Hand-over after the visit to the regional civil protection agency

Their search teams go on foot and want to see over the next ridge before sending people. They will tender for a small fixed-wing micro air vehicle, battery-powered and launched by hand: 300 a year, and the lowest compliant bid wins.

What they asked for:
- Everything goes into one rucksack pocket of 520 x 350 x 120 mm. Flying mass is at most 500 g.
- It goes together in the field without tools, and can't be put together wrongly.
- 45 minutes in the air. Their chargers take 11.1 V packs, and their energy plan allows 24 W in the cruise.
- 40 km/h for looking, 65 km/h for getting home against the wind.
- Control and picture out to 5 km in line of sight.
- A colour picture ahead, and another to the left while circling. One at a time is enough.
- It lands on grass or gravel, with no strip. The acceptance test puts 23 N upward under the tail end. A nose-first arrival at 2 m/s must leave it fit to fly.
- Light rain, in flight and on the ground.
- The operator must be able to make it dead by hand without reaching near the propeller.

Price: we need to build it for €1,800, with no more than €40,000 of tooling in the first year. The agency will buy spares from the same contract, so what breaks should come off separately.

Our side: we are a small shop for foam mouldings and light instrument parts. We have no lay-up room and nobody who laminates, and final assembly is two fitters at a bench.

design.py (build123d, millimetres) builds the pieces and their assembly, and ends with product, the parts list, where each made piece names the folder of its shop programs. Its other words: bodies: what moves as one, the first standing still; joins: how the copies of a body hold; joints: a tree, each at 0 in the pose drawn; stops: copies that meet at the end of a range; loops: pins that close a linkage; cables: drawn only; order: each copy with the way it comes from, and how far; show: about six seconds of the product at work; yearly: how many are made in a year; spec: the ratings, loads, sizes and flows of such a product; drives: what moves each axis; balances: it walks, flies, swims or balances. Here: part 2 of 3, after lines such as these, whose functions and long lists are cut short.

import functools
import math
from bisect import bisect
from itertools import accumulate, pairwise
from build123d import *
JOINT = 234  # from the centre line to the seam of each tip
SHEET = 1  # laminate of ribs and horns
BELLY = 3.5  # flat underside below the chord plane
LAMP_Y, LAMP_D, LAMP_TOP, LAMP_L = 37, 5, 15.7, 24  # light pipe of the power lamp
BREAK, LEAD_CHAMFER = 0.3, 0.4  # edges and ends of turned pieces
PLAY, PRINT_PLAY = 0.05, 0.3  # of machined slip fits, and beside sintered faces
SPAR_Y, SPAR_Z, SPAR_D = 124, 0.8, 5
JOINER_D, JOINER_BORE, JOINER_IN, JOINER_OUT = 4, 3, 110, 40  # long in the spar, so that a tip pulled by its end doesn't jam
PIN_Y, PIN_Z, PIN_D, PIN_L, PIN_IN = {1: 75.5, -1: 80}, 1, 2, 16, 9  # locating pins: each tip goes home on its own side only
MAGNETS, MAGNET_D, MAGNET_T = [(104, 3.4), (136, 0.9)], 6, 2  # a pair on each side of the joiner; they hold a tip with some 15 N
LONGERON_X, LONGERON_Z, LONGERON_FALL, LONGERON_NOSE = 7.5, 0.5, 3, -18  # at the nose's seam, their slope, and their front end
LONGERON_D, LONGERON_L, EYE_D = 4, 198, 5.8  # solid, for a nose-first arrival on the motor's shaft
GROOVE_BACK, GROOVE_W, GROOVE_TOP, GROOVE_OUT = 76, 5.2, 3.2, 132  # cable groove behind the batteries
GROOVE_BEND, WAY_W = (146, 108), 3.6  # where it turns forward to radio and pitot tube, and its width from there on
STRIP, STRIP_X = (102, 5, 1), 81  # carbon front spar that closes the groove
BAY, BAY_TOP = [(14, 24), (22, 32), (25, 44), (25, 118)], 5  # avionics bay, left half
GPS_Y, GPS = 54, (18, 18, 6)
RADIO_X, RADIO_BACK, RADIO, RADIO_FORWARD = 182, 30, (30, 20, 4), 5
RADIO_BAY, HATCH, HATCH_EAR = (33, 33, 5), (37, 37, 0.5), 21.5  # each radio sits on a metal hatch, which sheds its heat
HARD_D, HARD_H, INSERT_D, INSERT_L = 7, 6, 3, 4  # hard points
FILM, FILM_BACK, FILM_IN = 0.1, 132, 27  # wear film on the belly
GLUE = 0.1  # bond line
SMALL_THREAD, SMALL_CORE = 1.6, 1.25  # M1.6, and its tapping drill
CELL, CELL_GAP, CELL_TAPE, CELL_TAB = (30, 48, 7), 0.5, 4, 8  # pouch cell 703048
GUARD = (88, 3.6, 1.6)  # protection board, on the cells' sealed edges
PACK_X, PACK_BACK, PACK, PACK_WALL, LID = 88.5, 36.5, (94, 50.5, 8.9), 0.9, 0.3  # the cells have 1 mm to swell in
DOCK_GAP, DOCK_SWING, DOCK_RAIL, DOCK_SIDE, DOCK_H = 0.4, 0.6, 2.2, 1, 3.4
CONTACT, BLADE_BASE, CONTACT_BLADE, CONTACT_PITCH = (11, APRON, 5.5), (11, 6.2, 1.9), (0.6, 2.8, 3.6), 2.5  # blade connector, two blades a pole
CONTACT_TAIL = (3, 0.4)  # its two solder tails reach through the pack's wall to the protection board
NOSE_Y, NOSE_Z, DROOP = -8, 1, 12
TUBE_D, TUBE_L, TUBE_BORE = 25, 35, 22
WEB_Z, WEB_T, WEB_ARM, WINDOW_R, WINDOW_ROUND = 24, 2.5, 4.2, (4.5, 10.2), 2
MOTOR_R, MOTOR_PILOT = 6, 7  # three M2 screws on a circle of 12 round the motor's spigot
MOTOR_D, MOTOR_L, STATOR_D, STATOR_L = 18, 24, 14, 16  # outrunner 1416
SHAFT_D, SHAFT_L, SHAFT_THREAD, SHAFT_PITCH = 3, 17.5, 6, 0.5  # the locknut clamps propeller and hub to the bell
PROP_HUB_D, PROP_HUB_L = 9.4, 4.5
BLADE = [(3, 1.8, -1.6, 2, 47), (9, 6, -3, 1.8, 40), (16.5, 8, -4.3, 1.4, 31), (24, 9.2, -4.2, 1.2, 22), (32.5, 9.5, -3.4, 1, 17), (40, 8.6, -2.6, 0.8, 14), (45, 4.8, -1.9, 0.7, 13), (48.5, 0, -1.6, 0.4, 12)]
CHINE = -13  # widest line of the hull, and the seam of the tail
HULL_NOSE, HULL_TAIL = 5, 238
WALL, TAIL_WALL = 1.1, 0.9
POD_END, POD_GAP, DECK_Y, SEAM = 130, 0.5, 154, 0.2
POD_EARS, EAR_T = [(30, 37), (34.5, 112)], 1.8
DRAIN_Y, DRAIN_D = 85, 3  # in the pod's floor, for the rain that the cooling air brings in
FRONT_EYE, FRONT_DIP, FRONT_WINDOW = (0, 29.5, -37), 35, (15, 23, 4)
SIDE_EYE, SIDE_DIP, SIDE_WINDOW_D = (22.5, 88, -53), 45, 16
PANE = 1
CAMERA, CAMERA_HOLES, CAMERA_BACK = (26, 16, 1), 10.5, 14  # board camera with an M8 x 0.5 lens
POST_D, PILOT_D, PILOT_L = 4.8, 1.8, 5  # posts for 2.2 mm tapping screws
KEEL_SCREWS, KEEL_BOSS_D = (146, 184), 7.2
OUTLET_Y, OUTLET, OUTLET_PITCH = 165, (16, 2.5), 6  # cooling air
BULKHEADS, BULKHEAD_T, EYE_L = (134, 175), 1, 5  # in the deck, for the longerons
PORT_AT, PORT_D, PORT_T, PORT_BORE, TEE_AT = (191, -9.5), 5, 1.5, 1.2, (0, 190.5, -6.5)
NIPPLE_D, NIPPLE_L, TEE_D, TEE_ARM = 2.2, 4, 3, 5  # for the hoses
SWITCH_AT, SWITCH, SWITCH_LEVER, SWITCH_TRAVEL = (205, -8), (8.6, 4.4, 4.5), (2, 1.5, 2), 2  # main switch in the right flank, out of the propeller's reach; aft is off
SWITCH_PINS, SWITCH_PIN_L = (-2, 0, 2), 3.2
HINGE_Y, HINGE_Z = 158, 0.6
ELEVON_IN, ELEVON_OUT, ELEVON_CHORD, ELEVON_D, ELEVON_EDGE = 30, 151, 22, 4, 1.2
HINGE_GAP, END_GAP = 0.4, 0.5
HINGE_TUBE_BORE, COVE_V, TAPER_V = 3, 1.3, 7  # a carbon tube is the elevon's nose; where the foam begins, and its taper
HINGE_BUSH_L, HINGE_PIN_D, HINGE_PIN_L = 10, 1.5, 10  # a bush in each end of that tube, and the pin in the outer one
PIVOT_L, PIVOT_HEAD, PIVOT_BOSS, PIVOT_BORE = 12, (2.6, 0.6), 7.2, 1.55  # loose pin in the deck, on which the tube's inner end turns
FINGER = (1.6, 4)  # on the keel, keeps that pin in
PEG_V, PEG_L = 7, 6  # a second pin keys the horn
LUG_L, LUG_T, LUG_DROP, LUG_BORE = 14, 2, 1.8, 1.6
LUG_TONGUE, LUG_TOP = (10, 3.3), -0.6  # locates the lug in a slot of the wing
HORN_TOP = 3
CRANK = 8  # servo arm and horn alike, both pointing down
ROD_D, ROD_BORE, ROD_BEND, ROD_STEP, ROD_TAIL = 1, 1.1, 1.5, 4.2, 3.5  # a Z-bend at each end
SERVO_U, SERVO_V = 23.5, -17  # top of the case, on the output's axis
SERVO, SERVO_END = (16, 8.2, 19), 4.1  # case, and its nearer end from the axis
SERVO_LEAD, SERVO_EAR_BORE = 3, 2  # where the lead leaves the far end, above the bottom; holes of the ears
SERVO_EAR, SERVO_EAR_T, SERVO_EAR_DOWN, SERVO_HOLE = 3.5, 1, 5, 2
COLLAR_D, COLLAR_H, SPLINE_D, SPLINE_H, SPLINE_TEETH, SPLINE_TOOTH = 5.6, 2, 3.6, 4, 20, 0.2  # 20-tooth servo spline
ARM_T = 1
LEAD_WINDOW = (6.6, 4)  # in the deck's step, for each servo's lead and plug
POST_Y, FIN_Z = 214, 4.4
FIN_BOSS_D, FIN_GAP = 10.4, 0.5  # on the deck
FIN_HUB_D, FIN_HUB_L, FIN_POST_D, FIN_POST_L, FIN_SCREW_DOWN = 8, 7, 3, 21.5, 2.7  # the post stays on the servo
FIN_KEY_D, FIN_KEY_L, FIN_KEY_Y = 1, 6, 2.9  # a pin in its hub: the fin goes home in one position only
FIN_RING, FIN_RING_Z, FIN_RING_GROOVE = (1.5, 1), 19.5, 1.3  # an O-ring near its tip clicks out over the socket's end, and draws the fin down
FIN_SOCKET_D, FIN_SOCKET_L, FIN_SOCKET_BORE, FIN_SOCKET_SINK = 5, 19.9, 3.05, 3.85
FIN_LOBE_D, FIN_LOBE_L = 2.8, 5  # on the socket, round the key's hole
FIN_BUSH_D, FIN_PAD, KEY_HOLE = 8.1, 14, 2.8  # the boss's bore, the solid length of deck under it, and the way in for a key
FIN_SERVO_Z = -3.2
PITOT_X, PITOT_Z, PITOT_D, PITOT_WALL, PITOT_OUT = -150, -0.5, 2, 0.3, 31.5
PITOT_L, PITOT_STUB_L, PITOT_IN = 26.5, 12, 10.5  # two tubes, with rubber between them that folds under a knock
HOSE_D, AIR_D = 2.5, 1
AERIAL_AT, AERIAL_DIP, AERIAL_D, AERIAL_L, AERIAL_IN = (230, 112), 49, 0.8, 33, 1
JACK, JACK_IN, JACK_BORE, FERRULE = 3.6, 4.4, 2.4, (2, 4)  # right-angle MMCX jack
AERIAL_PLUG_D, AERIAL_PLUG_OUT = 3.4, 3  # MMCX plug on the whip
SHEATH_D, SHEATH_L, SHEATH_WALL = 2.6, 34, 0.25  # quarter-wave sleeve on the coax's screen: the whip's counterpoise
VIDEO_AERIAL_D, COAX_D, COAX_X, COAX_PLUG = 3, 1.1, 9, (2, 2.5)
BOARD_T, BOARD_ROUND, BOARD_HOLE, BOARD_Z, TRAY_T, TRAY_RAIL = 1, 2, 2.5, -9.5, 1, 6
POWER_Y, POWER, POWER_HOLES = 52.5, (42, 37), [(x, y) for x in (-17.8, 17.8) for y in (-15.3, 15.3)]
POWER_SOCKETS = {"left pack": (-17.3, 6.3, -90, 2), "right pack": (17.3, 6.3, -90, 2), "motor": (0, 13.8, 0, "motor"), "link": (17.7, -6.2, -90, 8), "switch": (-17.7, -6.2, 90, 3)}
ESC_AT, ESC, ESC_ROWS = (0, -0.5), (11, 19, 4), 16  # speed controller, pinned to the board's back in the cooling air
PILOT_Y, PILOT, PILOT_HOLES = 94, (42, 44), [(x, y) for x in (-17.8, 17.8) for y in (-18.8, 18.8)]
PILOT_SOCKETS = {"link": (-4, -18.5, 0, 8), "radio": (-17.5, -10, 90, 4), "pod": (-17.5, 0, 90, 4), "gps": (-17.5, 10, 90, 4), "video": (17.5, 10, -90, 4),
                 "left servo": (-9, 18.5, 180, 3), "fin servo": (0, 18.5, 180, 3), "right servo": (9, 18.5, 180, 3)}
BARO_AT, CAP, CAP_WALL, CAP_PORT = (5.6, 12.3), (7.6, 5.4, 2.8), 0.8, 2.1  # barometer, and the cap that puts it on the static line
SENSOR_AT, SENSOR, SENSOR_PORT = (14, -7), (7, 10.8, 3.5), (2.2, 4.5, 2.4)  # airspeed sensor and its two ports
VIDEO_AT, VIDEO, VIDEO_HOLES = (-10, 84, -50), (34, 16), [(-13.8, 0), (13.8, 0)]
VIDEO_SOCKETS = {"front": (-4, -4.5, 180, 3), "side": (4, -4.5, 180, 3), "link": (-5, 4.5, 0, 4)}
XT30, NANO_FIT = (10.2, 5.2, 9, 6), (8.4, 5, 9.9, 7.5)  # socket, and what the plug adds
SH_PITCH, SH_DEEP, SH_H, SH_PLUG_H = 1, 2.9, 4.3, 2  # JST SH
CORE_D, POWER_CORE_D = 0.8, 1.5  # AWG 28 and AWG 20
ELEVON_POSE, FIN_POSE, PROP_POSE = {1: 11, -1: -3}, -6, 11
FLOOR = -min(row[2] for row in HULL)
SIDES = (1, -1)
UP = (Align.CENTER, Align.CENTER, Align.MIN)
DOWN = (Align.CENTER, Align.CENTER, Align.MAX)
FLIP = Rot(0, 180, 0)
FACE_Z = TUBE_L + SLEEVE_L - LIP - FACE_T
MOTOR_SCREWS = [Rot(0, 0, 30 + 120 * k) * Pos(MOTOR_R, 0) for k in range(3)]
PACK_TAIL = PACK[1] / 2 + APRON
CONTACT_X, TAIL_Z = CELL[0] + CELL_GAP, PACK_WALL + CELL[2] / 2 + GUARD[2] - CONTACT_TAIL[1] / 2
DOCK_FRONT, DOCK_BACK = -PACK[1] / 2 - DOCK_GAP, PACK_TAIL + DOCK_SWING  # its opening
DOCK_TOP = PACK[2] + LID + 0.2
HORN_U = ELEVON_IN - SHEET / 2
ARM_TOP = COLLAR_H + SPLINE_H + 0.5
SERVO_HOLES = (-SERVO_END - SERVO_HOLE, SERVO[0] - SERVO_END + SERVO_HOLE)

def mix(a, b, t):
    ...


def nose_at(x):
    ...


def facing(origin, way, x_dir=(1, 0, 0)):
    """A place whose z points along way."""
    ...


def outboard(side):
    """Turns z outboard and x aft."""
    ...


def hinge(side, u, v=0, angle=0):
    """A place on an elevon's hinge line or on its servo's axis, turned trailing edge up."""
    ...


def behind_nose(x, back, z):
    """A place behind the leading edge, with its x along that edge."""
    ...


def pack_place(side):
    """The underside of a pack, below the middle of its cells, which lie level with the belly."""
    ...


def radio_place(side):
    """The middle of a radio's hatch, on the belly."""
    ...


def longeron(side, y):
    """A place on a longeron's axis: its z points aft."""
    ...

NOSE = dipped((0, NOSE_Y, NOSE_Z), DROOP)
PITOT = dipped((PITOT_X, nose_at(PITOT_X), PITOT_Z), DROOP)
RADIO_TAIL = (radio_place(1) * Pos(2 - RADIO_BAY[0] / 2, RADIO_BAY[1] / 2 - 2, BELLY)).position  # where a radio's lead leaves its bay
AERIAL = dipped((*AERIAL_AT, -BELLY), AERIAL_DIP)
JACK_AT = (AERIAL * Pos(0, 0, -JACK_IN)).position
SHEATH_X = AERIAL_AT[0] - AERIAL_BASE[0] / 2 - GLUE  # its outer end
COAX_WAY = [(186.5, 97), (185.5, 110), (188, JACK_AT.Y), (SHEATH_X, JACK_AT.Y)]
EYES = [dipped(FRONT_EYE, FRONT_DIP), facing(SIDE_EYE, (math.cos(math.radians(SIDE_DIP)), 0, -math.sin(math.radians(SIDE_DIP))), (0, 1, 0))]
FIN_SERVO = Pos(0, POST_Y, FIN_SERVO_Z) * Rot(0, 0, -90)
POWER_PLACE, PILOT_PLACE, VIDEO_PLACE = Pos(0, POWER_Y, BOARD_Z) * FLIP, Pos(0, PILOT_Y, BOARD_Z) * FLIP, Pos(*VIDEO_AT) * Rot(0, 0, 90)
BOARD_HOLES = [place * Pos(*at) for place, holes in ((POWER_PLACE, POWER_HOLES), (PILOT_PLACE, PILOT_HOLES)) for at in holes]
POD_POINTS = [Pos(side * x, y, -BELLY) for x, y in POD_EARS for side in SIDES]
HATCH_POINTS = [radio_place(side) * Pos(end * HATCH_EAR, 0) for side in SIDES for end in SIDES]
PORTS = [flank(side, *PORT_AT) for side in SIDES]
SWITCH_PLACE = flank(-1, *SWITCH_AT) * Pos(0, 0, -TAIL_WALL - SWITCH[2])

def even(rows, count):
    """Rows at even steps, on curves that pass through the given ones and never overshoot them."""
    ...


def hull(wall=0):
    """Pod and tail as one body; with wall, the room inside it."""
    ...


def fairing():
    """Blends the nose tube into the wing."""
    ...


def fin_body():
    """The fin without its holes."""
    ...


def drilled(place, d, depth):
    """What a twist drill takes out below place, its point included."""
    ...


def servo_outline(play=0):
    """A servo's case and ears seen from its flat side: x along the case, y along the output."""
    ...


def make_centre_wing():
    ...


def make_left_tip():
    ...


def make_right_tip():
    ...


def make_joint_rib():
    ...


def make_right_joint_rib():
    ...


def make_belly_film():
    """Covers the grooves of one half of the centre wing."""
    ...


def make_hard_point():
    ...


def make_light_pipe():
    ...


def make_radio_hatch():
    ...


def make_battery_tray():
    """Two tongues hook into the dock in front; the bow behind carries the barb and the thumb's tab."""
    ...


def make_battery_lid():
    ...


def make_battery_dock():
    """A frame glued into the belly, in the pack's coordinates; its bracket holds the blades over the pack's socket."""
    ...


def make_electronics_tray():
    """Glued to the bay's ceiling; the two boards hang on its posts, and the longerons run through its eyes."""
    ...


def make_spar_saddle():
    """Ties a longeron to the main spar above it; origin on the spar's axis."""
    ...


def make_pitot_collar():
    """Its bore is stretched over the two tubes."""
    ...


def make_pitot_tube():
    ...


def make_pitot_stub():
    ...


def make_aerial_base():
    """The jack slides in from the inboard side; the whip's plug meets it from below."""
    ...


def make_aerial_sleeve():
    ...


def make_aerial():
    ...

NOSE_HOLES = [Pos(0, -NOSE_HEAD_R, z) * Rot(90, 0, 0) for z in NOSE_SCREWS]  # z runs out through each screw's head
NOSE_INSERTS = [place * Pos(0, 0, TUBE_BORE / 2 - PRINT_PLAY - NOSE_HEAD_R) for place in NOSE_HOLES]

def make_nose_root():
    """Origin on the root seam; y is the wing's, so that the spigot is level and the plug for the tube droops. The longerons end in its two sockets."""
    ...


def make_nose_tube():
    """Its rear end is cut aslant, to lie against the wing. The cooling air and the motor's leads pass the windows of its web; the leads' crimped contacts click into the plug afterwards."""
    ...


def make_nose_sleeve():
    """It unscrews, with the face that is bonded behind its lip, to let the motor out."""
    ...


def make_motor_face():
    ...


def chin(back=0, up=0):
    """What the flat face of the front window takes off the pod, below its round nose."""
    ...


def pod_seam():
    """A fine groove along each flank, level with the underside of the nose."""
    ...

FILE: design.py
def make_pod():
    outside, inside, saddle, seam = hull(), hull(WALL), fairing(), pod_seam()
    face, behind_face = chin(), chin(2 * PANE, WALL)
    with BuildPart() as room:
        add(inside)
        add(behind_face, mode=Mode.SUBTRACT)
        with Locations(EYES[1] * Pos(0, 0, -2 * PANE)):  # wall of the side port
            Cylinder(SIDE_WINDOW_D / 2 + 1.3, 10, align=UP, mode=Mode.SUBTRACT)
        with Locations(*[eye * Pos(side * CAMERA_HOLES, 0, -CAMERA_BACK) for eye in EYES for side in SIDES]):
            Cylinder(POST_D / 2, CAMERA_BACK + 6, align=UP, mode=Mode.SUBTRACT)
        with Locations(*[VIDEO_PLACE * Pos(*at) for at in VIDEO_HOLES]):
            Cylinder(POST_D / 2, 16, align=DOWN, mode=Mode.SUBTRACT)
    with BuildPart() as pod:
        add(outside)
        with Locations((0, POD_END, -BELLY)):
            Box(100, POD_END, 100, align=(Align.CENTER, Align.MAX, Align.MAX), mode=Mode.INTERSECT)
        add(face, mode=Mode.SUBTRACT)
        add(seam, mode=Mode.SUBTRACT)
        with BuildSketch(Plane.XY.offset(-BELLY)):
            for x, y in POD_EARS:
                with Locations((0, y)):
                    SlotCenterToCenter(2 * x, HARD_D)
        extrude(amount=-EAR_T)
        add(room.part, mode=Mode.SUBTRACT)
        add(saddle, mode=Mode.SUBTRACT)
        for sunk, less in ((PANE, -PRINT_PLAY), (3 * PANE, 1.5)):  # seat, then opening, of each window
            with BuildSketch(Plane(EYES[0]).offset(-sunk)):
                RectangleRounded(FRONT_WINDOW[0] - 2 * less, FRONT_WINDOW[1] - 2 * less, FRONT_WINDOW[2] - less)
            extrude(amount=6, mode=Mode.SUBTRACT)
            with Locations(EYES[1] * Pos(0, 0, -sunk)):
                Cylinder(SIDE_WINDOW_D / 2 - less, 10, align=UP, mode=Mode.SUBTRACT)
        with Locations(*[eye * Pos(side * CAMERA_HOLES, 0, -CAMERA_BACK) for eye in EYES for side in SIDES]):
            Cylinder(PILOT_D / 2, PILOT_L + 1.2, align=UP, mode=Mode.SUBTRACT)
        with Locations(*[VIDEO_PLACE * Pos(*at) for at in VIDEO_HOLES]):
            Cylinder(PILOT_D / 2, PILOT_L + 1.2, align=DOWN, mode=Mode.SUBTRACT)
        with Locations(*POD_POINTS):
            Cylinder(1.2, EAR_T, align=DOWN, mode=Mode.SUBTRACT)
        with Locations((0, DRAIN_Y, -FLOOR)):
            Cylinder(DRAIN_D / 2, 2 * WALL, align=UP, mode=Mode.SUBTRACT)
    return pod.part


def make_front_window():
    with BuildPart() as window:
        with BuildSketch():
            RectangleRounded(*FRONT_WINDOW)
        extrude(amount=-PANE)
    return window.part


def make_side_window():
    with BuildPart() as window:
        Cylinder(SIDE_WINDOW_D / 2, PANE, align=DOWN)
    return window.part


PIVOTS = [hinge(side, ELEVON_IN - SHEET - END_GAP) * outboard(side) for side in SIDES]  # outer ends of the bosses
PIN_HEADS = [place * Pos(0, 0, -PIVOT_BOSS - PIVOT_HEAD[1]) for place in PIVOTS]
FIN_BUSH = Pos(0, POST_Y, FIN_Z - FIN_GAP)
EAR_SEATS = [FIN_SERVO * Pos(x, 0, -SERVO_EAR_DOWN) * FLIP for x in SERVO_HOLES]
EAR_PILOT_L = 5


def make_tail_deck():
    """Slides on to the longerons and against the wing; it carries the fin's servo and bush, the elevons' inner pivots, the static ports and the switch."""
    outside, inside = hull(), hull(TAIL_WALL)
    with BuildPart() as under_wing:
        with Locations((0, DECK_Y + GLUE, -BELLY)):
            Box(100, 100, 20, align=(Align.CENTER, Align.MAX, Align.MIN))
    with BuildPart() as room:
        add(inside)
        add(Pos(0, TAIL_WALL, -TAIL_WALL) * under_wing.part, mode=Mode.SUBTRACT)
        with Locations((0, POST_Y, FIN_Z - FIN_HUB_L)):  # takes the fin's side load to both flanks
            Box(100, FIN_PAD, FIN_HUB_L, align=UP, mode=Mode.SUBTRACT)
        with Locations(*EAR_SEATS):
            Box(2 * (SERVO_HOLE - PRINT_PLAY), 5, 12, align=DOWN, mode=Mode.SUBTRACT)
        with Locations(*[(0, y, CHINE) for y in KEEL_SCREWS]):
            Cylinder(POST_D / 2, 20, align=UP, mode=Mode.SUBTRACT)
        with Locations(*[(0, y, CHINE) for y in BULKHEADS]):
            Box(100, BULKHEAD_T, 20, align=UP, mode=Mode.SUBTRACT)
        with Locations(*[longeron(side, y) for side in SIDES for y in BULKHEADS]):
            Cylinder(EYE_D / 2, EYE_L, mode=Mode.SUBTRACT)
        with Locations(*PORTS):
            Cylinder(PORT_D / 2 + 0.9, 2 * (PORT_T + TAIL_WALL), mode=Mode.SUBTRACT)
        with Locations(Pos(*TEE_AT) * Pos(0, 0, TEE_D / 4)):  # post for the tee
            Box(TEE_D, TEE_D + 1, 20, align=UP, mode=Mode.SUBTRACT)
        with Locations(SWITCH_PLACE * Pos(0, 0, SWITCH[2] / 3)):  # collar round the switch
            Box(SWITCH[0] + 2.2, SWITCH[1] + 2.2, SWITCH[2], align=UP, mode=Mode.SUBTRACT)
    with BuildPart() as deck:
        add(outside)
        with Locations((0, POD_END + POD_GAP, CHINE)):
            Box(100, HULL_TAIL, 30, align=(Align.CENTER, Align.MIN, Align.MIN), mode=Mode.INTERSECT)
        add(under_wing.part, mode=Mode.SUBTRACT)
        add(room.part, mode=Mode.SUBTRACT)
        with Locations(*PIVOTS):
            Cylinder(ELEVON_D / 2, PIVOT_BOSS, align=DOWN)
            Hole(PIVOT_BORE / 2, PIVOT_BOSS + 2)
        with Locations(*[longeron(side, POD_END) for side in SIDES]):
            Cylinder(LONGERON_D / 2 + GLUE, BULKHEADS[1] + EYE_L - POD_END, align=UP, mode=Mode.SUBTRACT)
        with Locations(*PORTS):
            CounterBoreHole(HOSE_D / 2, PORT_D / 2 + GLUE, PORT_T, PORT_T + NIPPLE_L)
        with Locations(Pos(*TEE_AT) * outboard(1)):
            Cylinder((TEE_D + GLUE) / 2, 2 * TEE_D, mode=Mode.SUBTRACT)
        with Locations(SWITCH_PLACE):
            Box(SWITCH[0] + PRINT_PLAY, SWITCH[1] + PRINT_PLAY, SWITCH[2], align=UP, mode=Mode.SUBTRACT)
            Box(SWITCH_LEVER[0] + SWITCH_TRAVEL + 1, SWITCH_LEVER[1] + 1, 2 * SWITCH[2], align=UP, mode=Mode.SUBTRACT)
        for side in SIDES:
            with Locations(hinge(side, SERVO_U - SERVO_EAR_DOWN - SERVO_EAR_T / 2, SERVO_V + SERVO[0] - SERVO_END) * Pos(0, 0, -SERVO[1] / 2)):  # slot for the servo's ear
                Box(SERVO_EAR_T + 2 * PRINT_PLAY, SERVO_EAR + PRINT_PLAY, 12, align=(Align.CENTER, Align.MIN, Align.MIN), mode=Mode.SUBTRACT)
            with Locations(hinge(side, SERVO_U - SERVO[2] + SERVO_LEAD, SERVO_V + SERVO[0] - SERVO_END) * Pos(0, 0, -HINGE_Z)):
                Box(LEAD_WINDOW[0], 3, LEAD_WINDOW[1], align=(Align.CENTER, Align.MIN, Align.CENTER), mode=Mode.SUBTRACT)
        with Locations(FIN_BUSH):
            Cylinder(FIN_BOSS_D / 2, FIN_HUB_L - FIN_GAP, align=DOWN)
            Hole(FIN_BUSH_D / 2, FIN_HUB_L)
        with Locations(Pos(0, POST_Y, FIN_Z - FIN_SCREW_DOWN) * outboard(-1)):
            Cylinder(KEY_HOLE / 2, FIN_BOSS_D / 2, align=UP, mode=Mode.SUBTRACT)
        with Locations(*EAR_SEATS):
            Hole(SMALL_CORE / 2, EAR_PILOT_L)
        with Locations(*[(0, y, CHINE) for y in KEEL_SCREWS]):
            Cylinder(PILOT_D / 2, PILOT_L + 1.2, align=UP, mode=Mode.SUBTRACT)
    return deck.part


def make_tail_keel():
    """Its two fingers stand behind the heads of the pivot pins."""
    outside, inside = hull(), hull(TAIL_WALL)
    finger_u = ELEVON_IN - SHEET - END_GAP - PIVOT_BOSS - PIVOT_HEAD[1] - PRINT_PLAY - FINGER[0] / 2
    feet = [hinge(side, finger_u, FINGER[1] / 4) * Pos(0, 0, CHINE - 1 - HINGE_Z) for side in SIDES]
    with BuildPart() as room:
        add(inside)
        with Locations(*[(0, y, CHINE + 1) for y in KEEL_SCREWS]):
            Cylinder(KEEL_BOSS_D / 2, 30, align=DOWN, mode=Mode.SUBTRACT)
        with Locations(*[foot * Pos(side * FINGER[0], 0) for side, foot in zip(SIDES, feet)]):  # gussets under the fingers
            Box(3 * FINGER[0], FINGER[1], 30, mode=Mode.SUBTRACT)
    with BuildPart() as keel:
        add(outside)
        with Locations((0, POD_END + POD_GAP, CHINE - SEAM)):
            Box(100, HULL_TAIL, 50, align=(Align.CENTER, Align.MIN, Align.MAX), mode=Mode.INTERSECT)
        add(room.part, mode=Mode.SUBTRACT)
        with Locations(*feet):
            Box(*FINGER, HINGE_Z - CHINE + 1.5, align=UP)
        with Locations(*[(0, y, CHINE + 1.5) for y in KEEL_SCREWS]):  # cups that centre on the deck's posts
            Cylinder(KEEL_BOSS_D / 2, 2.5, align=DOWN)
            Cylinder(POST_D / 2 + SEAM, 1.5, align=DOWN, mode=Mode.SUBTRACT)
        with Locations(*[Pos(0, y, CHINE - 30) * FLIP for y in KEEL_SCREWS]):
            CounterBoreHole(1.2, 2.4, 30 - 1.5)
        with BuildSketch(Plane.XY.offset(CHINE - 6)):
            with Locations((0, OUTLET_Y)):
                with GridLocations(OUTLET_PITCH, 0, 3, 1):
                    SlotOverall(*OUTLET, rotation=90)
        extrude(amount=-20, mode=Mode.SUBTRACT)
    return keel.part


def make_static_port():
    """Its face lies flush in the flank."""
    with BuildPart() as port:
        Cylinder(PORT_D / 2, PORT_T, align=DOWN)
        chamfer(port.edges().filter_by(GeomType.CIRCLE), BREAK)
        Cylinder(NIPPLE_D / 2, PORT_T + NIPPLE_L, align=DOWN)
        Hole(PORT_BORE / 2)
    return port.part


def make_static_cap():
    """Sealed to the autopilot board over the barometer; the static line passes through it."""
    with BuildPart() as cap:
        with BuildSketch():
            RectangleRounded(*CAP[:2], CAP_WALL)
        extrude(amount=CAP[2])
        Box(CAP[0] - 2 * CAP_WALL, CAP[1] - 2 * CAP_WALL, CAP[2] - CAP_WALL, align=UP, mode=Mode.SUBTRACT)
        with Locations(*[(side * CAP_PORT, 0, CAP[2]) for side in SIDES]):
            Cylinder(NIPPLE_D / 2, SENSOR_PORT[1], align=UP)
            Hole(AIR_D / 2)
    return cap.part


FIN_KEY = Pos(0, FIN_KEY_Y)
FIN_HOLES = [(FIN_KEY * FLIP, FIN_LOBE_D + GLUE, FIN_LOBE_L), (FLIP, FIN_SOCKET_D + GLUE, FIN_POST_L + 0.5)]
FIN_SOCKET_ENDS = [FLIP, Pos(0, 0, FIN_SOCKET_L)]


def make_fin_socket():
    """One countersink leads the post in; its O-ring bears on the other."""
    key_hole = drilled(FIN_KEY * FLIP, FIN_KEY_D + PLAY, FIN_KEY_L / 2 + 0.5)
    with BuildPart() as socket:
        Cylinder(FIN_SOCKET_D / 2, FIN_SOCKET_L, align=UP)
        chamfer(socket.edges().sort_by(Axis.Z)[-1], 2 * GLUE)
        with Locations(FIN_KEY):
            Cylinder(FIN_LOBE_D / 2, FIN_LOBE_L, align=UP)
        with Locations(*FIN_SOCKET_ENDS):
            CounterSinkHole(FIN_SOCKET_BORE / 2, FIN_SOCKET_SINK / 2, FIN_SOCKET_L, counter_sink_angle=90)
        add(key_hole, mode=Mode.SUBTRACT)
    return socket.part


def make_fin():
    body, holes = fin_body(), [drilled(*hole) for hole in FIN_HOLES]
    with BuildPart() as fin:
        add(body)
        add(holes, mode=Mode.SUBTRACT)
    return fin.part


def spline(play=0):
    with BuildSketch() as teeth:
        Polygon(*[Vector((SPLINE_D + play) / 2 - SPLINE_TOOTH * (k % 2), 0).rotate(Axis.Z, k * 180 / SPLINE_TEETH) for k in range(2 * SPLINE_TEETH)], align=None)
    return teeth.sketch


SPLINE_TOP = FIN_SERVO_Z + COLLAR_H + SPLINE_H - FIN_Z  # in the post
FIN_BORES = [(COLLAR_D + 0.4, FIN_HUB_L + SPLINE_TOP - SPLINE_H + 0.2), (SPLINE_D + PLAY - 2 * SPLINE_TOOTH, FIN_HUB_L + SPLINE_TOP + 0.4)]  # diameter, depth
FIN_SCREW = Pos(-FIN_HUB_D / 2, 0, -FIN_SCREW_DOWN) * outboard(-1)


def make_fin_post():
    """Its hub takes the servo's 3.6 mm spline of 20 teeth and runs in the deck; the set screw keeps it down."""
    teeth, key_hole = Pos(0, 0, SPLINE_TOP) * spline(PLAY), drilled(FIN_KEY, FIN_KEY_D + PLAY, FIN_KEY_L / 2)
    with BuildPart() as post:
        Cylinder(FIN_HUB_D / 2, FIN_HUB_L, align=DOWN)
        chamfer(post.edges().filter_by(GeomType.CIRCLE), BREAK)
        Cylinder(FIN_POST_D / 2, FIN_POST_L, align=UP)
        chamfer(post.faces().sort_by(Axis.Z)[-1].edges(), LEAD_CHAMFER)
        with BuildSketch(Plane.XZ):  # groove for the O-ring
            with Locations((FIN_RING[0] / 2, FIN_RING_Z)):
                Rectangle(FIN_POST_D, FIN_RING_GROOVE, align=(Align.MIN, Align.CENTER))
        revolve(axis=Axis.Z, mode=Mode.SUBTRACT)
        add(key_hole, mode=Mode.SUBTRACT)
        with Locations(Pos(0, 0, -FIN_HUB_L) * FLIP):
            for d, depth in FIN_BORES:
                Hole(d / 2, depth)
        extrude(teeth, amount=-SPLINE_H, mode=Mode.SUBTRACT)
        with Locations(FIN_SCREW):
            Hole(SMALL_THREAD / 2, FIN_HUB_D / 2)
    return post.part


# ---------------------------------------------------------------- elevons

ELEVON_L = ELEVON_OUT - ELEVON_IN
ELEVON_HOLES = [(Pos(PEG_V, 0) * FLIP, HINGE_PIN_D + GLUE, PEG_L - SHEET)]
ELEVON_FLANK = [(COVE_V, ELEVON_D / 2), (TAPER_V, ELEVON_D / 2), (ELEVON_CHORD, ELEVON_EDGE / 2)]
ELEVON_WEDGE = [(v, -w) for v, w in ELEVON_FLANK] + ELEVON_FLANK[::-1]


def make_elevon():
    """The blade, with a cove for the hinge tube; z runs outboard along the hinge, x aft."""
    holes = [drilled(*hole) for hole in ELEVON_HOLES]
    with BuildPart() as elevon:
        with BuildSketch():
            Polygon(*ELEVON_WEDGE, align=None)
            with Locations((GLUE, 0)):
                Circle(ELEVON_D / 2, mode=Mode.SUBTRACT)
        extrude(amount=ELEVON_L)
        add(holes, mode=Mode.SUBTRACT)
    return elevon.part


def make_horn():
    front, back, foot = -ELEVON_D / 2 - 0.3, PEG_V + 2.5, -CRANK - 2
    corners = [(front, foot), (-front, foot), (back, -ELEVON_D / 2), (back, ELEVON_D / 2 - 0.5), (PEG_V / 2, HORN_TOP + 0.5), (front, HORN_TOP - 0.5)]
    with BuildPart() as horn:
        with BuildSketch() as plate:
            Polygon(*corners, align=None)
            fillet(plate.vertices(), 1.4)
            for at, d in (((0, 0), HINGE_TUBE_BORE + GLUE), ((PEG_V, 0), HINGE_PIN_D + 2 * GLUE), ((0, -CRANK), ROD_BORE)):
                with Locations(at):
                    Circle(d / 2, mode=Mode.SUBTRACT)
        extrude(amount=SHEET / 2, both=True)
    return horn.part


def make_hinge_lug():
    with BuildPart() as lug:
        with BuildSketch():
            SlotCenterPoint((LUG_L / 2, -LUG_DROP / 2), (0, 0), ELEVON_D + 0.2)
            with Locations((-LUG_TONGUE[0], LUG_TOP)):
                RectangleRounded(LUG_TONGUE[0] + LUG_L / 3, LUG_TONGUE[1], 0.5, align=(Align.MIN, Align.MAX))
            Circle(LUG_BORE / 2, mode=Mode.SUBTRACT)
        extrude(amount=LUG_T / 2, both=True)
    return lug.part


def make_pushrod():
    """Its shank runs outboard of servo arm and horn; a Z-bend hooks through each."""
    half, step = -SERVO_V / 2, ROD_STEP / 2
    with BuildPart() as rod:
        with BuildLine(Plane.XZ) as path:
            FilletPolyline((-half - ROD_TAIL, -step), (-half, -step), (-half, step), (half, step), (half, -step), (half + ROD_TAIL, -step), radius=ROD_BEND)
        with BuildSketch(Plane.YZ.offset(-half - ROD_TAIL)):
            with Locations((0, -step)):
                Circle(ROD_D / 2)
        sweep(path=path.line)
    return rod.part


def make_pivot_pin():
    with BuildPart() as pin:
        Cylinder(HINGE_PIN_D / 2, PIVOT_L, align=UP)
        chamfer(pin.edges().sort_by(Axis.Z)[-1], BREAK)
        Cylinder(PIVOT_HEAD[0] / 2, PIVOT_HEAD[1], align=UP)
    return pin.part


# ---------------------------------------------------------------- boards

def board(size, holes):
    with BuildPart() as plate:
        with BuildSketch():
            RectangleRounded(*size, BOARD_ROUND)
            with Locations(*holes):
                Circle(BOARD_HOLE / 2, mode=Mode.SUBTRACT)
        extrude(amount=BOARD_T)
    return plate.part


def make_power_board():
    return board(POWER, POWER_HOLES)


def make_autopilot_board():
    return board(PILOT, PILOT_HOLES)


def make_video_board():
    return board(VIDEO, VIDEO_HOLES)


# ---------------------------------------------------------------- bought units

def block(*size, align=UP):
    with BuildPart() as part:
        Box(*size, align=align)
        chamfer(part.edges().filter_by(Axis.Z), min(size) / 8)
    return part.part


def round_bar(d, length, bore=0, align=UP):
    with BuildPart() as bar:
        Cylinder(d / 2, length, align=align)
        chamfer(bar.edges().filter_by(GeomType.CIRCLE), (d - bore) / 12 if length > d else 0.1)
        if bore:
            Hole(bore / 2)
    return bar.part


def make_screw(d, length, head):
    """head: "pan", "tapping", "countersunk" or "set"."""
    with BuildPart() as screw:
        Cylinder(d / 2, length, align=DOWN)
        chamfer(screw.edges().sort_by(Axis.Z)[0], 0.3 * d if head == "tapping" else 0.12 * d)
        top = 0
        if head == "countersunk":
            Cone(d / 2, 1.12 * d, 0.62 * d, align=DOWN)
        elif head != "set":
            rim, top = (d, 0.8 * d) if head == "pan" else (0.95 * d, 0.83 * d)
            Cylinder(rim, top, align=UP)
            fillet(screw.faces().sort_by(Axis.Z)[-1].edges(), top / 2)
        with BuildSketch(Plane.XY.offset(top)):
            if top:
                Rectangle(d, 0.25 * d)
                Rectangle(0.25 * d, d)
            else:
                RegularPolygon(0.23 * d if head == "set" else 0.32 * d, 6, major_radius=False)
        extrude(amount=-0.4 * d, mode=Mode.SUBTRACT)
    return screw.part


def make_propeller_nut():
    """ISO 10511 M3."""
    with BuildPart() as nut:
        with BuildSketch():
            RegularPolygon(2.75, 6, major_radius=False)
        extrude(amount=2.4)
        Cylinder(2.6, 4, align=UP)
        chamfer(nut.faces().sort_by(Axis.Z)[-1].edges(), 0.4)
        Hole(SHAFT_D / 2)
    return nut.part


def make_propeller():
    with BuildPart() as blade:
        for r, lead, trail, thick, pitch in even(BLADE, 16):
            with BuildSketch(Plane.YZ.offset(r) * Rot(0, 0, pitch)):
                with BuildLine():
                    Bezier((lead, 0), (lead, 0.9 * thick), (mix(lead, trail, 0.6), 1.1 * thick), (trail, 0))
                    Bezier((trail, 0), (mix(lead, trail, 0.6), -0.2 * thick), (lead, -0.5 * thick), (lead, 0))
                make_face()
        loft()
    with BuildPart() as propeller:
        Cylinder(PROP_HUB_D / 2, PROP_HUB_L, align=UP)
        with Locations(*[Pos(0, 0, PROP_HUB_L / 2) * Rot(0, 0, turn) for turn in (0, 180)]):
            add(blade.part)
        Hole(SHAFT_D / 2 + 0.02)
    return propeller.part


def make_motor_base():
    """The mounting face lies on z = 0; the motor stands on it."""
    with BuildPart() as base:
        with BuildSketch():
            Circle(WINDOW_R[0])
            for place in MOTOR_SCREWS:
                SlotCenterPoint(place.position / 2, place.position, WEB_ARM)
        extrude(amount=3)
        Cylinder(3.7, MOTOR_L - 3, align=UP)
        Cylinder(MOTOR_PILOT / 2, 1, align=DOWN)
        Hole(3)
        with Locations(*MOTOR_SCREWS):
            Hole(1)
    return base.part


def make_motor_stator():
    with BuildPart() as stator:
        with BuildSketch(Plane.XY.offset(4.5)):
            Circle(STATOR_D / 2)
            with PolarLocations(6.6, 12, start_angle=15):
                Trapezoid(1.1, 3.6, 84, rotation=90, mode=Mode.SUBTRACT)
            Circle(3.7, mode=Mode.SUBTRACT)
        extrude(amount=STATOR_L)
    return stator.part


def make_motor_bell():
    """Its face is knurled for the hub, and a clip behind the rear bearing takes the thrust."""
    with BuildPart() as bell:
        with Locations((0, 0, MOTOR_L)):
            Cylinder(MOTOR_D / 2, MOTOR_L - 4, align=DOWN)
        with Locations((0, 0, MOTOR_L - 1.5)):
            Cylinder(MOTOR_D / 2 - 0.7, MOTOR_L, align=DOWN, mode=Mode.SUBTRACT)
        with Locations((0, 0, 4.5)):
            with PolarLocations(7.85, 14):  # magnets
                Box(1.2, 2.6, STATOR_L, align=UP)
        with Locations((0, 0, MOTOR_L)):
            with PolarLocations(5.6, 5):
                Hole(2, 2)
            Cylinder(2.1, 3, align=DOWN)
        with Locations((0, 0, -0.5)):
            Cylinder(SHAFT_D / 2 - 0.01, MOTOR_L + SHAFT_L + 0.5, align=UP)
        with Locations((0, 0, MOTOR_L + SHAFT_L)):
            Cylinder(SHAFT_D / 2, SHAFT_THREAD, align=DOWN)
        chamfer(bell.faces().sort_by(Axis.Z)[-1].edges(), BREAK)
        Cylinder(2.1, 0.45, align=UP)  # clip
    return bell.part


def make_servo_case():
    """The output's axis is z, and the top of the case z = 0."""
    outline = Plane.XZ * servo_outline()
    with BuildPart() as case:
        extrude(outline, amount=SERVO[1] / 2, both=True)
        Cylinder(COLLAR_D / 2, COLLAR_H, align=UP)
        with Locations((COLLAR_D, 0)):  # cover of the gear pin
            Cylinder(1.2, 0.15, align=UP)
        with Locations((0, 0, COLLAR_H)):
            Hole(1.53, 5)
        with Locations(*[(x, 0, -SERVO_EAR_DOWN) for x in SERVO_HOLES]):
            Hole(SERVO_EAR_BORE / 2, SERVO_EAR_T)
    return case.part


def make_servo_output():
    teeth = Pos(0, 0, COLLAR_H) * spline()
    with BuildPart() as output:
        extrude(teeth, amount=SPLINE_H)
        with Locations((0, 0, COLLAR_H)):
            Cylinder(1.5, 4.9, align=DOWN)
        with Locations((0, 0, COLLAR_H + SPLINE_H)):
            Hole(0.8, 4.5)
    return output.part


def make_servo_arm():
    teeth = Pos(0, 0, COLLAR_H) * spline()
    with BuildPart() as arm:
        with BuildSketch(Plane.XY.offset(ARM_TOP)):
            SlotCenterPoint((CRANK / 2, 0), (CRANK, 0), 3.2)
            with Locations((CRANK, 0)):
                Circle(ROD_BORE / 2, mode=Mode.SUBTRACT)
        extrude(amount=-ARM_T)
        with Locations((0, 0, ARM_TOP)):
            Cylinder(COLLAR_D / 2, SPLINE_H, align=DOWN)
            Hole(0.9)
        extrude(teeth, amount=SPLINE_H, mode=Mode.SUBTRACT)
    return arm.part


def make_cell():
    with BuildPart() as cell:
        with Locations((0, -CELL_TAPE / 2)):
            Box(CELL[0], CELL[1] - CELL_TAPE, CELL[2], align=UP)
        fillet(cell.edges().filter_by(Axis.Y), 1.5)
        Box(CELL[0] - 3, CELL[1], CELL[2] / 2, align=UP)  # sealed edge
        with Locations(*[(side * CELL_TAB, CELL[1] / 2, CELL[2] / 2) for side in SIDES]):  # tabs, folded up on to the protection board
            Box(4, 0.15, 2 * GUARD[2], align=(Align.CENTER, Align.MIN, Align.CENTER))
    return cell.part


def make_pack_socket():
    """Its springs lie deep in four slots, out of the reach of a finger or a coin; origin under its rear face."""
    with BuildPart() as socket:
        Box(*CONTACT, align=(Align.CENTER, Align.MAX, Align.MIN))
        with Locations(*[(side * CONTACT_PITCH, -CONTACT[1], TAIL_Z - PACK_WALL) for side in SIDES]):
            Box(CONTACT_TAIL[0], (PACK[1] - CELL[1]) / 2, CONTACT_TAIL[1], align=(Align.CENTER, Align.MAX, Align.CENTER))
        with Locations((0, 0, CONTACT[2])):
            with GridLocations(CONTACT_PITCH, 0, 4, 1):
                Box(CONTACT_BLADE[0], CONTACT_BLADE[1] + 1.2, CONTACT_BLADE[2] + 0.4, align=(Align.CENTER, Align.MAX, Align.MAX), mode=Mode.SUBTRACT)
    return socket.part


def make_dock_blades():
    """Origin on top, over the rear face, where the leads are soldered."""
    with BuildPart() as blades:
        Box(*BLADE_BASE, align=(Align.CENTER, Align.MAX, Align.MAX))
        with Locations((0, 0.2 - BLADE_BASE[1], -BLADE_BASE[2])):
            with GridLocations(CONTACT_PITCH, 0, 4, 1):
                Box(*CONTACT_BLADE, align=(Align.CENTER, Align.MIN, Align.MAX))
        chamfer(blades.faces().group_by(Axis.Z)[0].edges().filter_by(Axis.Y), 0.2)
    return blades.part


def make_switch_body():
    """The lever points to z, and slides along x."""
    with BuildPart() as body:
        Box(SWITCH[0] - 0.4, SWITCH[1] - 0.4, SWITCH[2], align=UP)
        with Locations((0, 0, SWITCH[2])):
            Box(*SWITCH[:2], SWITCH[2] - 0.8, align=DOWN)  # steel frame
            Box(SWITCH_LEVER[0] + SWITCH_TRAVEL, SWITCH_LEVER[1] + 0.1, 1, align=DOWN, mode=Mode.SUBTRACT)
        with Locations(*[(x, 0) for x in SWITCH_PINS]):
            Box(0.6, 0.4, SWITCH_PIN_L, align=DOWN)
    return body.part


def make_switch_lever():
    with BuildPart() as lever:
        with Locations((-SWITCH_TRAVEL / 2, 0, SWITCH[2] - 0.95)):
            Box(*SWITCH_LEVER[:2], SWITCH_LEVER[2] + 0.95, align=UP)
    return lever.part

def make_hose_tee():
    """Its run lies along x, and its branch points down."""
    with BuildPart() as tee:
        Cylinder(TEE_D / 2, TEE_D + 1, rotation=(0, 90, 0))
        Cylinder(NIPPLE_D / 2, 2 * TEE_ARM, rotation=(0, 90, 0))
        Cylinder(NIPPLE_D / 2, TEE_ARM, align=DOWN)
        Cylinder(PORT_BORE / 2, 2 * TEE_ARM, rotation=(0, 90, 0), mode=Mode.SUBTRACT)
        Cylinder(AIR_D / 2, TEE_ARM, align=DOWN, mode=Mode.SUBTRACT)
    return tee.part


def make_aerial_jack():
    """It mates along z; the coax is crimped in the ferrule."""
    with BuildPart() as jack:
        Box(JACK, JACK, JACK)
        with Locations(Pos(-JACK / 2, 0) * outboard(-1)):
            Cylinder(FERRULE[0] / 2, FERRULE[1], align=UP)
            Cylinder(COAX_D / 2, FERRULE[1], align=UP, mode=Mode.SUBTRACT)
        with Locations((0, 0, JACK / 2)):
            Hole(JACK_BORE / 2, JACK_BORE)
    return jack.part


def make_aerial_plug():
    """Origin on the belly; the whip is soldered in its contact."""
    with BuildPart() as plug:
        with Locations((0, 0, JACK / 2 - JACK_IN)):
            Cylinder(AERIAL_PLUG_D / 2, AERIAL_PLUG_OUT + JACK_IN - JACK / 2, align=UP)
            chamfer(plug.edges().sort_by(Axis.Z)[-1], 0.8)
            Cylinder(JACK_BORE / 2, JACK_BORE, align=DOWN)
        with Locations((0, 0, AERIAL_PLUG_OUT)):
            Hole((AERIAL_D + PLAY) / 2, AERIAL_PLUG_OUT + AERIAL_IN)
    return plug.part


def radio_face(x):
    """A place on a radio's rear face: its z points aft."""
    return Pos(x, RADIO[1] / 2, RADIO[2] / 2) * Rot(-90, 0, 0)


def make_radio(side):
    """A shield can with a U.FL jack in its rear face."""
    with BuildPart() as radio:
        Box(*RADIO, align=UP)
        chamfer(radio.edges().filter_by(Axis.Z), 0.5)
        with Locations(radio_face(side * COAX_X)):
            Hole(COAX_PLUG[0] / 2, COAX_PLUG[1] / 2)
    return radio.part


def make_fin_ring():
    with BuildPart() as ring:
        Torus(sum(FIN_RING) / 2, FIN_RING[1] / 2)
    return ring.part


def make_camera():
    with BuildPart() as camera:
        Box(*CAMERA, align=DOWN)
        Box(11, 11, 5, align=UP)
        Cylinder(4, 9, align=UP)
        with Locations((0, 0, 8)):
            Cylinder(5, 3, align=UP)
        with Locations((0, 0, 11)):
            Cone(2, 4, 1, align=DOWN, mode=Mode.SUBTRACT)
        with Locations(*[(side * CAMERA_HOLES, 0) for side in SIDES]):
            Hole(1.2)
    return camera.part


def make_airspeed_sensor():
    d, high, apart = SENSOR_PORT
    with BuildPart() as sensor:
        Box(*SENSOR, align=UP)
        with Locations(*[(0, side * apart, SENSOR[2]) for side in SIDES]):
            Cylinder(d / 2, high, align=UP)
            Cylinder(AIR_D / 2, high, align=UP, mode=Mode.SUBTRACT)
    return sensor.part


def connector(ways):
    """Socket's width, depth and height, and what the plug adds to the height."""
    return XT30 if ways == 2 else NANO_FIT if ways == "motor" else (ways * SH_PITCH + 2, SH_DEEP, SH_H, SH_PLUG_H)


def keyed(ways):
    """The plug's nose, with one corner cut so that it goes in one way only."""
    w, d = (size / 2 - 0.5 for size in connector(ways)[:2])
    with BuildSketch(Plane.XY.offset(1)) as nose:
        Polygon((-w, -d), (w, -d), (w, 0), (w - d, d), (-w, d), align=None)
    return nose.sketch


def make_socket(ways):
    *size, _ = connector(ways)
    mouth = keyed(ways)
    with BuildPart() as socket:
        Box(*size, align=UP)
        extrude(mouth, amount=size[2], mode=Mode.SUBTRACT)
    return socket.part


def make_plug(ways):
    w, d, high, grip = connector(ways)
    nose = keyed(ways)
    with BuildPart() as plug:
        extrude(nose, amount=high - 1)
        with Locations((0, 0, high)):
            Box(w, d, grip, align=UP)
    return plug.part


# ---------------------------------------------------------------- assembly

AIR = Pos(0, 0, FLOOR)
RADIOS = {side: radio_place(side) * Pos(0, -RADIO_FORWARD) for side in SIDES}
BOARDS = {"power": (POWER_PLACE, POWER_SOCKETS), "pilot": (PILOT_PLACE, PILOT_SOCKETS), "video": (VIDEO_PLACE, VIDEO_SOCKETS),
          **{name: (RADIOS[side] * radio_face(0) * Pos(0, 0, -BOARD_T), {"link": (0, 0, 0, 4)}) for side, name in zip(SIDES, ("radio", "transmitter"))}}
SOCKETS = {(name, use): (place * Pos(x, y, BOARD_T) * Rot(0, 0, turn), ways) for name, (place, sockets) in BOARDS.items() for use, (x, y, turn, ways) in sockets.items()}
SENSOR_PLACE, CAP_PLACE = (PILOT_PLACE * Pos(*at, BOARD_T) for at in (SENSOR_AT, BARO_AT))
COAX_PLUGS = {side: RADIOS[side] * radio_face(side * COAX_X) * Pos(0, 0, -COAX_PLUG[1] / 2) for side in SIDES}
SHEATHS = {side: Pos(side * SHEATH_X, JACK_AT.Y, JACK_AT.Z) * outboard(-side) for side in SIDES}
BLADES = Pos(CONTACT_X, DOCK_BACK + DOCK_RAIL, DOCK_TOP - PACK_WALL)
SPIN = NOSE * Rot(0, 0, PROP_POSE)
FIN_PLACE = Pos(0, POST_Y, FIN_Z) * Rot(0, 0, FIN_POSE)


def sockets(ways):
    return [place for place, n in SOCKETS.values() if n == ways]


def surface(side, u):
    return hinge(side, u, 0, ELEVON_POSE[side])


def crank(side):
    """An elevon servo's output: its x runs down the arm."""
    return hinge(side, SERVO_U, SERVO_V, ELEVON_POSE[side]) * outboard(side) * Rot(0, 0, -90 * side)


def rod_place(side):
    return hinge(side, HORN_U, SERVO_V / 2, ELEVON_POSE[side]) * Pos(0, 0, -CRANK) * Rot(-ELEVON_POSE[side], 0, 0) * outboard(side)


def joint(name, on, moves, place, axis=(0, 0, 1), **more):
    place = AIR * place
    return {"name": name, "type": "hinge", "on": on, "moves": moves, "at": list(place.position), "axis": list(way(place, axis)), **more}


def way(place, local=(0, 0, 1)):
    return (place * Pos(*local)).position - place.position


def copies(piece, *numbers):
    return [f"{piece}-{n}" for n in numbers]


def put(names, place=Pos(), local=(0, 0, -1), travel=30):
    """A step of the order: the copies come from that way, seen in place."""
    return {"put": [names] if isinstance(names, str) else names, "from": list(way(place, local)), "travel": travel}


def course(start, between, end):
    """Points and directions of a lead. start and end are places whose z points away from the terminal."""
    points = [start.position, *map(Vector, between), end.position]
    ways = [way(start), *(((b - a).normalized() + (c - b).normalized()).normalized() for a, b, c in zip(points, points[1:], points[2:])), -way(end)]
    return list(zip(points, ways))


def cable(d, finish, start, *between, end):
    return {"d": d, "finish": finish, "through": [["frame", list(p + AIR.position), list(w)] for p, w in course(start, between, end)]}


def harness(colours, start, *between, end, pitch=SH_PITCH):
    """The cores of one lead: side by side at its terminals, and bunched on the way."""
    colours, across, spokes = colours.split(), way(start, (1, 0, 0)), []
    for point, heading in course(start, between, end)[1:-1]:
        across = (across - heading * across.dot(heading)).normalized()
        spokes.append((point, across * CORE_D / 2 / math.sin(math.pi / len(colours)), Axis((0, 0, 0), heading)))
    cores = []
    for k, colour in enumerate(colours):
        pin = Pos(pitch * (k - (len(colours) - 1) / 2), 0, 0)
        bunched = [point + spoke.rotate(axis, 360 * (k + 0.5) / len(colours)) for point, spoke, axis in spokes]
        cores.append(cable(CORE_D, colour + " rubber", start * pin, *bunched, end=end * pin))
    return cores


def plug_top(board_name, use, along=0):
    place, ways = SOCKETS[board_name, use]
    return place * Pos(along, 0, sum(connector(ways)[2:]))


def in_groove(side, aft, z, *xs):
    return [(side * x, nose_at(x) + GROOVE_BACK + aft, z) for x in xs]


def groove_way(side, z):
    """Points from the groove's bend inboard to the bay, along its rear wall."""
    return [(side * (GROOVE_BEND[0] - 0.3), GROOVE_BEND[1] - 0.3, z), *in_groove(side, -0.6, z, GROOVE_OUT), *in_groove(side, 1.2, z, GROOVE_OUT - 8, GROOVE_OUT - 16, 42, 33)]


def radio_lead(side, name, use, colours, *last):
    """Its loop in the radio's bay lets the hatch down to be unplugged."""
    loop = [(radio_place(side) * Pos(side * x, y, 2.2)).position for x, y in ((-3.5, RADIO_BAY[1] / 2 - 1.6), (-10, RADIO_BAY[1] / 2 - 3.5))]
    tail = [(side * at.X, at.Y, -1.3) for at in (mix(RADIO_TAIL, Vector(*GROOVE_BEND), t) for t in (0.12, 0.75))]
    return harness(colours, plug_top(name, "link"), *loop, *tail, *groove_way(side, -1.3), (side * 26, 88.6, -3), *last, end=plug_top("pilot", use))


def coax_lead(side, end):
    way_there = [(side * x, y, JACK_AT.Z - 0.3) for x, y in (COAX_WAY[0], (COAX_WAY[1][0], COAX_WAY[1][1] - 1), (COAX_WAY[2][0] + 0.5, COAX_WAY[2][1] - 0.8))]
    inside = [(SHEATHS[side] * Pos(0, 0, SHEATH_L - run)).position for run in (0, 8)] * (side > 0)
    return cable(COAX_D, "#b08d57 rubber", COAX_PLUGS[side] * Pos(0, 0, COAX_PLUG[1]), *way_there, *inside, end=end)


def pack_leads(side, use):
    """Red and black from a dock's blades, along the groove's front wall to their plug."""
    leads = []
    for k, colour in zip(SIDES, ("red", "black")):
        start = pack_place(side) * BLADES * facing((k * CONTACT_PITCH, 0, -BLADE_BASE[2] / 2), (-side, 1, -0.2), (1, side, 0))
        x, z = abs(start.position.X), 1.3 + 0.85 * k
        leads.append(cable(POWER_CORE_D, colour + " rubber", start, *in_groove(side, -1.2, z, *([x - 11, x - 20] if x > 70 else [x - 11]), 34, 27), (side * 22.4, 83.8 - 0.3 * k, z - 1.4), (side * 21.8, 78.5 - 0.7 * k, -5 + 0.7 * k),
                           (side * 23.2, 75.5 - k, -12), (side * 23, 73 - k, -22), (side * (19.5 + k), 65 - 2 * k, -32 - k), end=plug_top("power", use, 2.5 * k)))
    return leads


def phase_lead(k):
    """From the back of the stator straight aft, through web and spigot, to the motor's plug."""
    x = 1.7 * k
    along = [(NOSE * Pos(x, y, z)).position for y, z in ((6.2, WEB_Z - 4), (3, 8))]
    return cable(POWER_CORE_D, "black rubber", NOSE * Pos(x, 5.9, WEB_Z + 4.5) * FLIP, *along, (x, 0, 1.5), (x, 20, 0), (x, 28, -6), (x, 31.5, -14), (x, 41, -19.5), (2.3 * k, 51, -28), (2.5 * k, 59, -35.5), (2.5 * k, 64.8, -33.3),
                 end=plug_top("power", "motor", -2.5 * k))


def hose(start, *between, end):
    return cable(HOSE_D, "clear silicone", start, *between, end=end)


def sensor_port(k):
    return SENSOR_PLACE * Pos(0, k * SENSOR_PORT[2], SENSOR[2] + SENSOR_PORT[1])


def cap_port(k):
    return CAP_PLACE * Pos(k * CAP_PORT, 0, CAP[2] + SENSOR_PORT[1])


if __name__ == "__main__":
    rib, right_rib, film, hard_point, hatch, saddle, port = make_joint_rib(), make_right_joint_rib(), make_belly_film(), make_hard_point(), make_radio_hatch(), make_spar_saddle(), make_static_port()
    tray, lid, dock, cell, guard, pack_socket, blades = make_battery_tray(), make_battery_lid(), make_battery_dock(), make_cell(), block(*GUARD), make_pack_socket(), make_dock_blades()
    elevon, horn, lug, rod, pivot_pin, camera = make_elevon(), make_horn(), make_hinge_lug(), make_pushrod(), make_pivot_pin(), make_camera()
    case, output, arm = make_servo_case(), make_servo_output(), make_servo_arm()
    joiner, tip_pin, hinge_pin, magnet = round_bar(JOINER_D - PLAY, JOINER_IN + JOINER_OUT, JOINER_BORE), round_bar(PIN_D, PIN_L), round_bar(HINGE_PIN_D, HINGE_PIN_L), round_bar(MAGNET_D, MAGNET_T)
    insert, bearing, coax_plug = round_bar(INSERT_D, INSERT_L, 2, DOWN), round_bar(6, 2.5, SHAFT_D + 0.02), round_bar(*COAX_PLUG)
    strip, long_rod, horn_pin = block(*STRIP), round_bar(LONGERON_D, LONGERON_L), round_bar(HINGE_PIN_D, PEG_L)
    hinge_tube, hinge_bush = round_bar(ELEVON_D, ELEVON_L, HINGE_TUBE_BORE), round_bar(HINGE_TUBE_BORE - GLUE, HINGE_BUSH_L, HINGE_PIN_D + PLAY)
    flush_screw, pan_screw, hatch_screw = make_screw(2, 6, "countersunk"), make_screw(2, 5, "pan"), make_screw(2, 4, "pan")
    post_screw, ear_screw, arm_screw = make_screw(2.2, 6.5, "tapping"), make_screw(1.6, 5, "tapping"), make_screw(1.6, 4, "pan")
    socket, plug = ({ways: make(ways) for ways in (2, 3, 4, 8, "motor")} for make in (make_socket, make_plug))
    rib_places = {side: [Pos(side * (JOINT + end * SHEET / 2), 0, 0) * outboard(1) for end in (-1, 1)] for side in SIDES}
    assembly = Compound(children=[
        AIR * make_centre_wing(),  # Centre wing-1
        AIR * make_left_tip(),  # Left tip-1
        AIR * make_right_tip(),  # Right tip-1
        *[AIR * place * rib for place in rib_places[1]],  # Joint rib
        *[AIR * place * right_rib for place in rib_places[-1]],  # Right joint rib
        *[AIR * Pos(side * JOINT, *at) * outboard(side * end) * magnet for end in (-1, 1) for side in SIDES for at in MAGNETS],  # Magnet
        AIR * Pos(SHEET - JOINT, SPAR_Y, SPAR_Z) * outboard(1) * round_bar(SPAR_D, 2 * (JOINT - SHEET), JOINER_D),  # Main spar-1
        *[AIR * behind_nose(side * STRIP_X, GROOVE_BACK, -BELLY) * strip for side in SIDES],  # Front spar
        *[AIR * Pos(side * (JOINT - JOINER_IN), SPAR_Y, SPAR_Z) * outboard(side) * joiner for side in SIDES],  # Joiner
        *[AIR * Pos(side * (JOINT + SHEET + PIN_IN - PIN_L), PIN_Y[side], PIN_Z) * outboard(side) * tip_pin for side in SIDES],  # Tip pin
        *[AIR * Pos(0, 0, -BELLY - FILM / 2) * turn * film for turn in (Pos(), FLIP)],  # Belly film
        *[AIR * longeron(side, LONGERON_NOSE) * long_rod for side in SIDES],  # Longeron
        *[AIR * Pos(side * LONGERON_X, SPAR_Y, SPAR_Z) * saddle for side in SIDES],  # Spar saddle
        *[AIR * place * hard_point for place in POD_POINTS + HATCH_POINTS],  # Hard point
        *[AIR * place * insert for place in [*(point * FLIP for point in POD_POINTS + HATCH_POINTS), *(NOSE * seat for seat in NOSE_INSERTS)]],  # Insert
        AIR * Pos(0, LAMP_Y, LAMP_TOP - LAMP_L) * make_light_pipe(),  # Light pipe-1
        AIR * PITOT * make_pitot_collar(),  # Pitot collar-1
        AIR * PITOT * Pos(0, 0, -PITOT_IN) * make_pitot_stub(),  # Pitot stub-1
        AIR * PITOT * Pos(0, 0, PITOT_OUT - PITOT_L) * make_pitot_tube(),  # Pitot tube-1
        AIR * Pos(*AERIAL_AT, -BELLY) * make_aerial_base(),  # Aerial base-1
        AIR * AERIAL * Pos(0, 0, -JACK_IN) * make_aerial_jack(),  # Aerial jack-1
        AIR * SHEATHS[1] * make_aerial_sleeve(),  # Aerial sleeve-1
        AIR * AERIAL * make_aerial_plug(),  # Aerial plug-1
        AIR * AERIAL * Pos(0, 0, -AERIAL_IN) * make_aerial(),  # Aerial-1
        AIR * SHEATHS[-1] * round_bar(VIDEO_AERIAL_D, SHEATH_L),  # Video aerial-1
        *[AIR * radio_place(side) * hatch for side in SIDES],  # Radio hatch
        *[AIR * place * Pos(0, 0, -HATCH[2]) * FLIP * hatch_screw for place in HATCH_POINTS],  # Hatch screw
        AIR * RADIOS[1] * make_radio(1),  # Data radio-1
        AIR * RADIOS[-1] * make_radio(-1),  # Video transmitter-1
        *[AIR * COAX_PLUGS[side] * coax_plug for side in SIDES],  # Coax plug
        AIR * Pos(0, GPS_Y, BAY_TOP + GPS[2] / 2) * block(*GPS, align=DOWN),  # GPS receiver-1
        *[AIR * pack_place(side) * dock for side in SIDES],  # Battery dock
        *[AIR * pack_place(side) * BLADES * blades for side in SIDES],  # Dock blades
        *[AIR * pack_place(side) * tray for side in SIDES],  # Battery tray
        *[AIR * pack_place(side) * Pos(k * (CELL[0] + CELL_GAP), 0, PACK_WALL) * cell for side in SIDES for k in (-1, 0, 1)],  # Cell
        *[AIR * pack_place(side) * Pos(0, (CELL[1] - GUARD[1]) / 2, PACK_WALL + CELL[2] / 2) * guard for side in SIDES],  # Protection board
        *[AIR * pack_place(side) * Pos(CONTACT_X, PACK_TAIL, PACK_WALL) * pack_socket for side in SIDES],  # Pack socket
        *[AIR * pack_place(side) * Pos(0, 0, PACK[2]) * lid for side in SIDES],  # Battery lid
        AIR * make_electronics_tray(),  # Electronics tray-1
        AIR * POWER_PLACE * make_power_board(),  # Power board-1
        AIR * PILOT_PLACE * make_autopilot_board(),  # Autopilot board-1
        AIR * VIDEO_PLACE * make_video_board(),  # Video board-1
        AIR * POWER_PLACE * Pos(*ESC_AT) * block(*ESC, align=DOWN),  # Speed controller-1
        AIR * SENSOR_PLACE * make_airspeed_sensor(),  # Airspeed sensor-1
        AIR * CAP_PLACE * make_static_cap(),  # Static cap-1
        *[AIR * place * Pos(0, 0, BOARD_T) * post_screw for place in BOARD_HOLES + [VIDEO_PLACE * Pos(*at) for at in VIDEO_HOLES]],  # Board screw
        *[AIR * place * socket[2] for place in sockets(2)],  # Power socket
        *[AIR * place * plug[2] for place in sockets(2)],  # Power plug
        *[AIR * place * socket[3] for place in sockets(3)],  # Three-way socket
        *[AIR * place * plug[3] for place in sockets(3)],  # Three-way plug
        *[AIR * place * socket[4] for place in sockets(4)],  # Four-way socket
        *[AIR * place * plug[4] for place in sockets(4)],  # Four-way plug
        *[AIR * place * socket[8] for place in sockets(8)],  # Eight-way socket
        *[AIR * place * plug[8] for place in sockets(8)],  # Eight-way plug
        *[AIR * place * socket["motor"] for place in sockets("motor")],  # Motor socket
        *[AIR * place * plug["motor"] for place in sockets("motor")],  # Motor plug
        AIR * make_pod(),  # Pod-1
        AIR * EYES[0] * make_front_window(),  # Front window-1
        AIR * EYES[1] * make_side_window(),  # Side window-1
        *[AIR * eye * Pos(0, 0, -CAMERA_BACK) * camera for eye in EYES],  # Camera
        *[AIR * eye * Pos(side * CAMERA_HOLES, 0, -CAMERA_BACK - CAMERA[2]) * FLIP * post_screw for eye in EYES for side in SIDES],  # Camera screw
        *[AIR * place * Pos(0, 0, -EAR_T) * FLIP * pan_screw for place in POD_POINTS],  # Pod screw
        AIR * Pos(0, NOSE_Y, NOSE_Z) * make_nose_root(),  # Nose root-1
        AIR * NOSE * make_nose_tube(),  # Nose tube-1
        *[AIR * NOSE * place * flush_screw for place in NOSE_HOLES],  # Nose screw
        AIR * NOSE * Pos(0, 0, TUBE_L) * make_nose_sleeve(),  # Nose sleeve-1
        AIR * NOSE * Pos(0, 0, FACE_Z) * make_motor_face(),  # Motor face-1
        *[AIR * NOSE * place * Pos(0, 0, WEB_Z - WEB_T) * FLIP * pan_screw for place in MOTOR_SCREWS],  # Motor screw
        AIR * NOSE * Pos(0, 0, WEB_Z) * make_motor_base(),  # Motor base-1
        AIR * NOSE * Pos(0, 0, WEB_Z) * make_motor_stator(),  # Motor stator-1
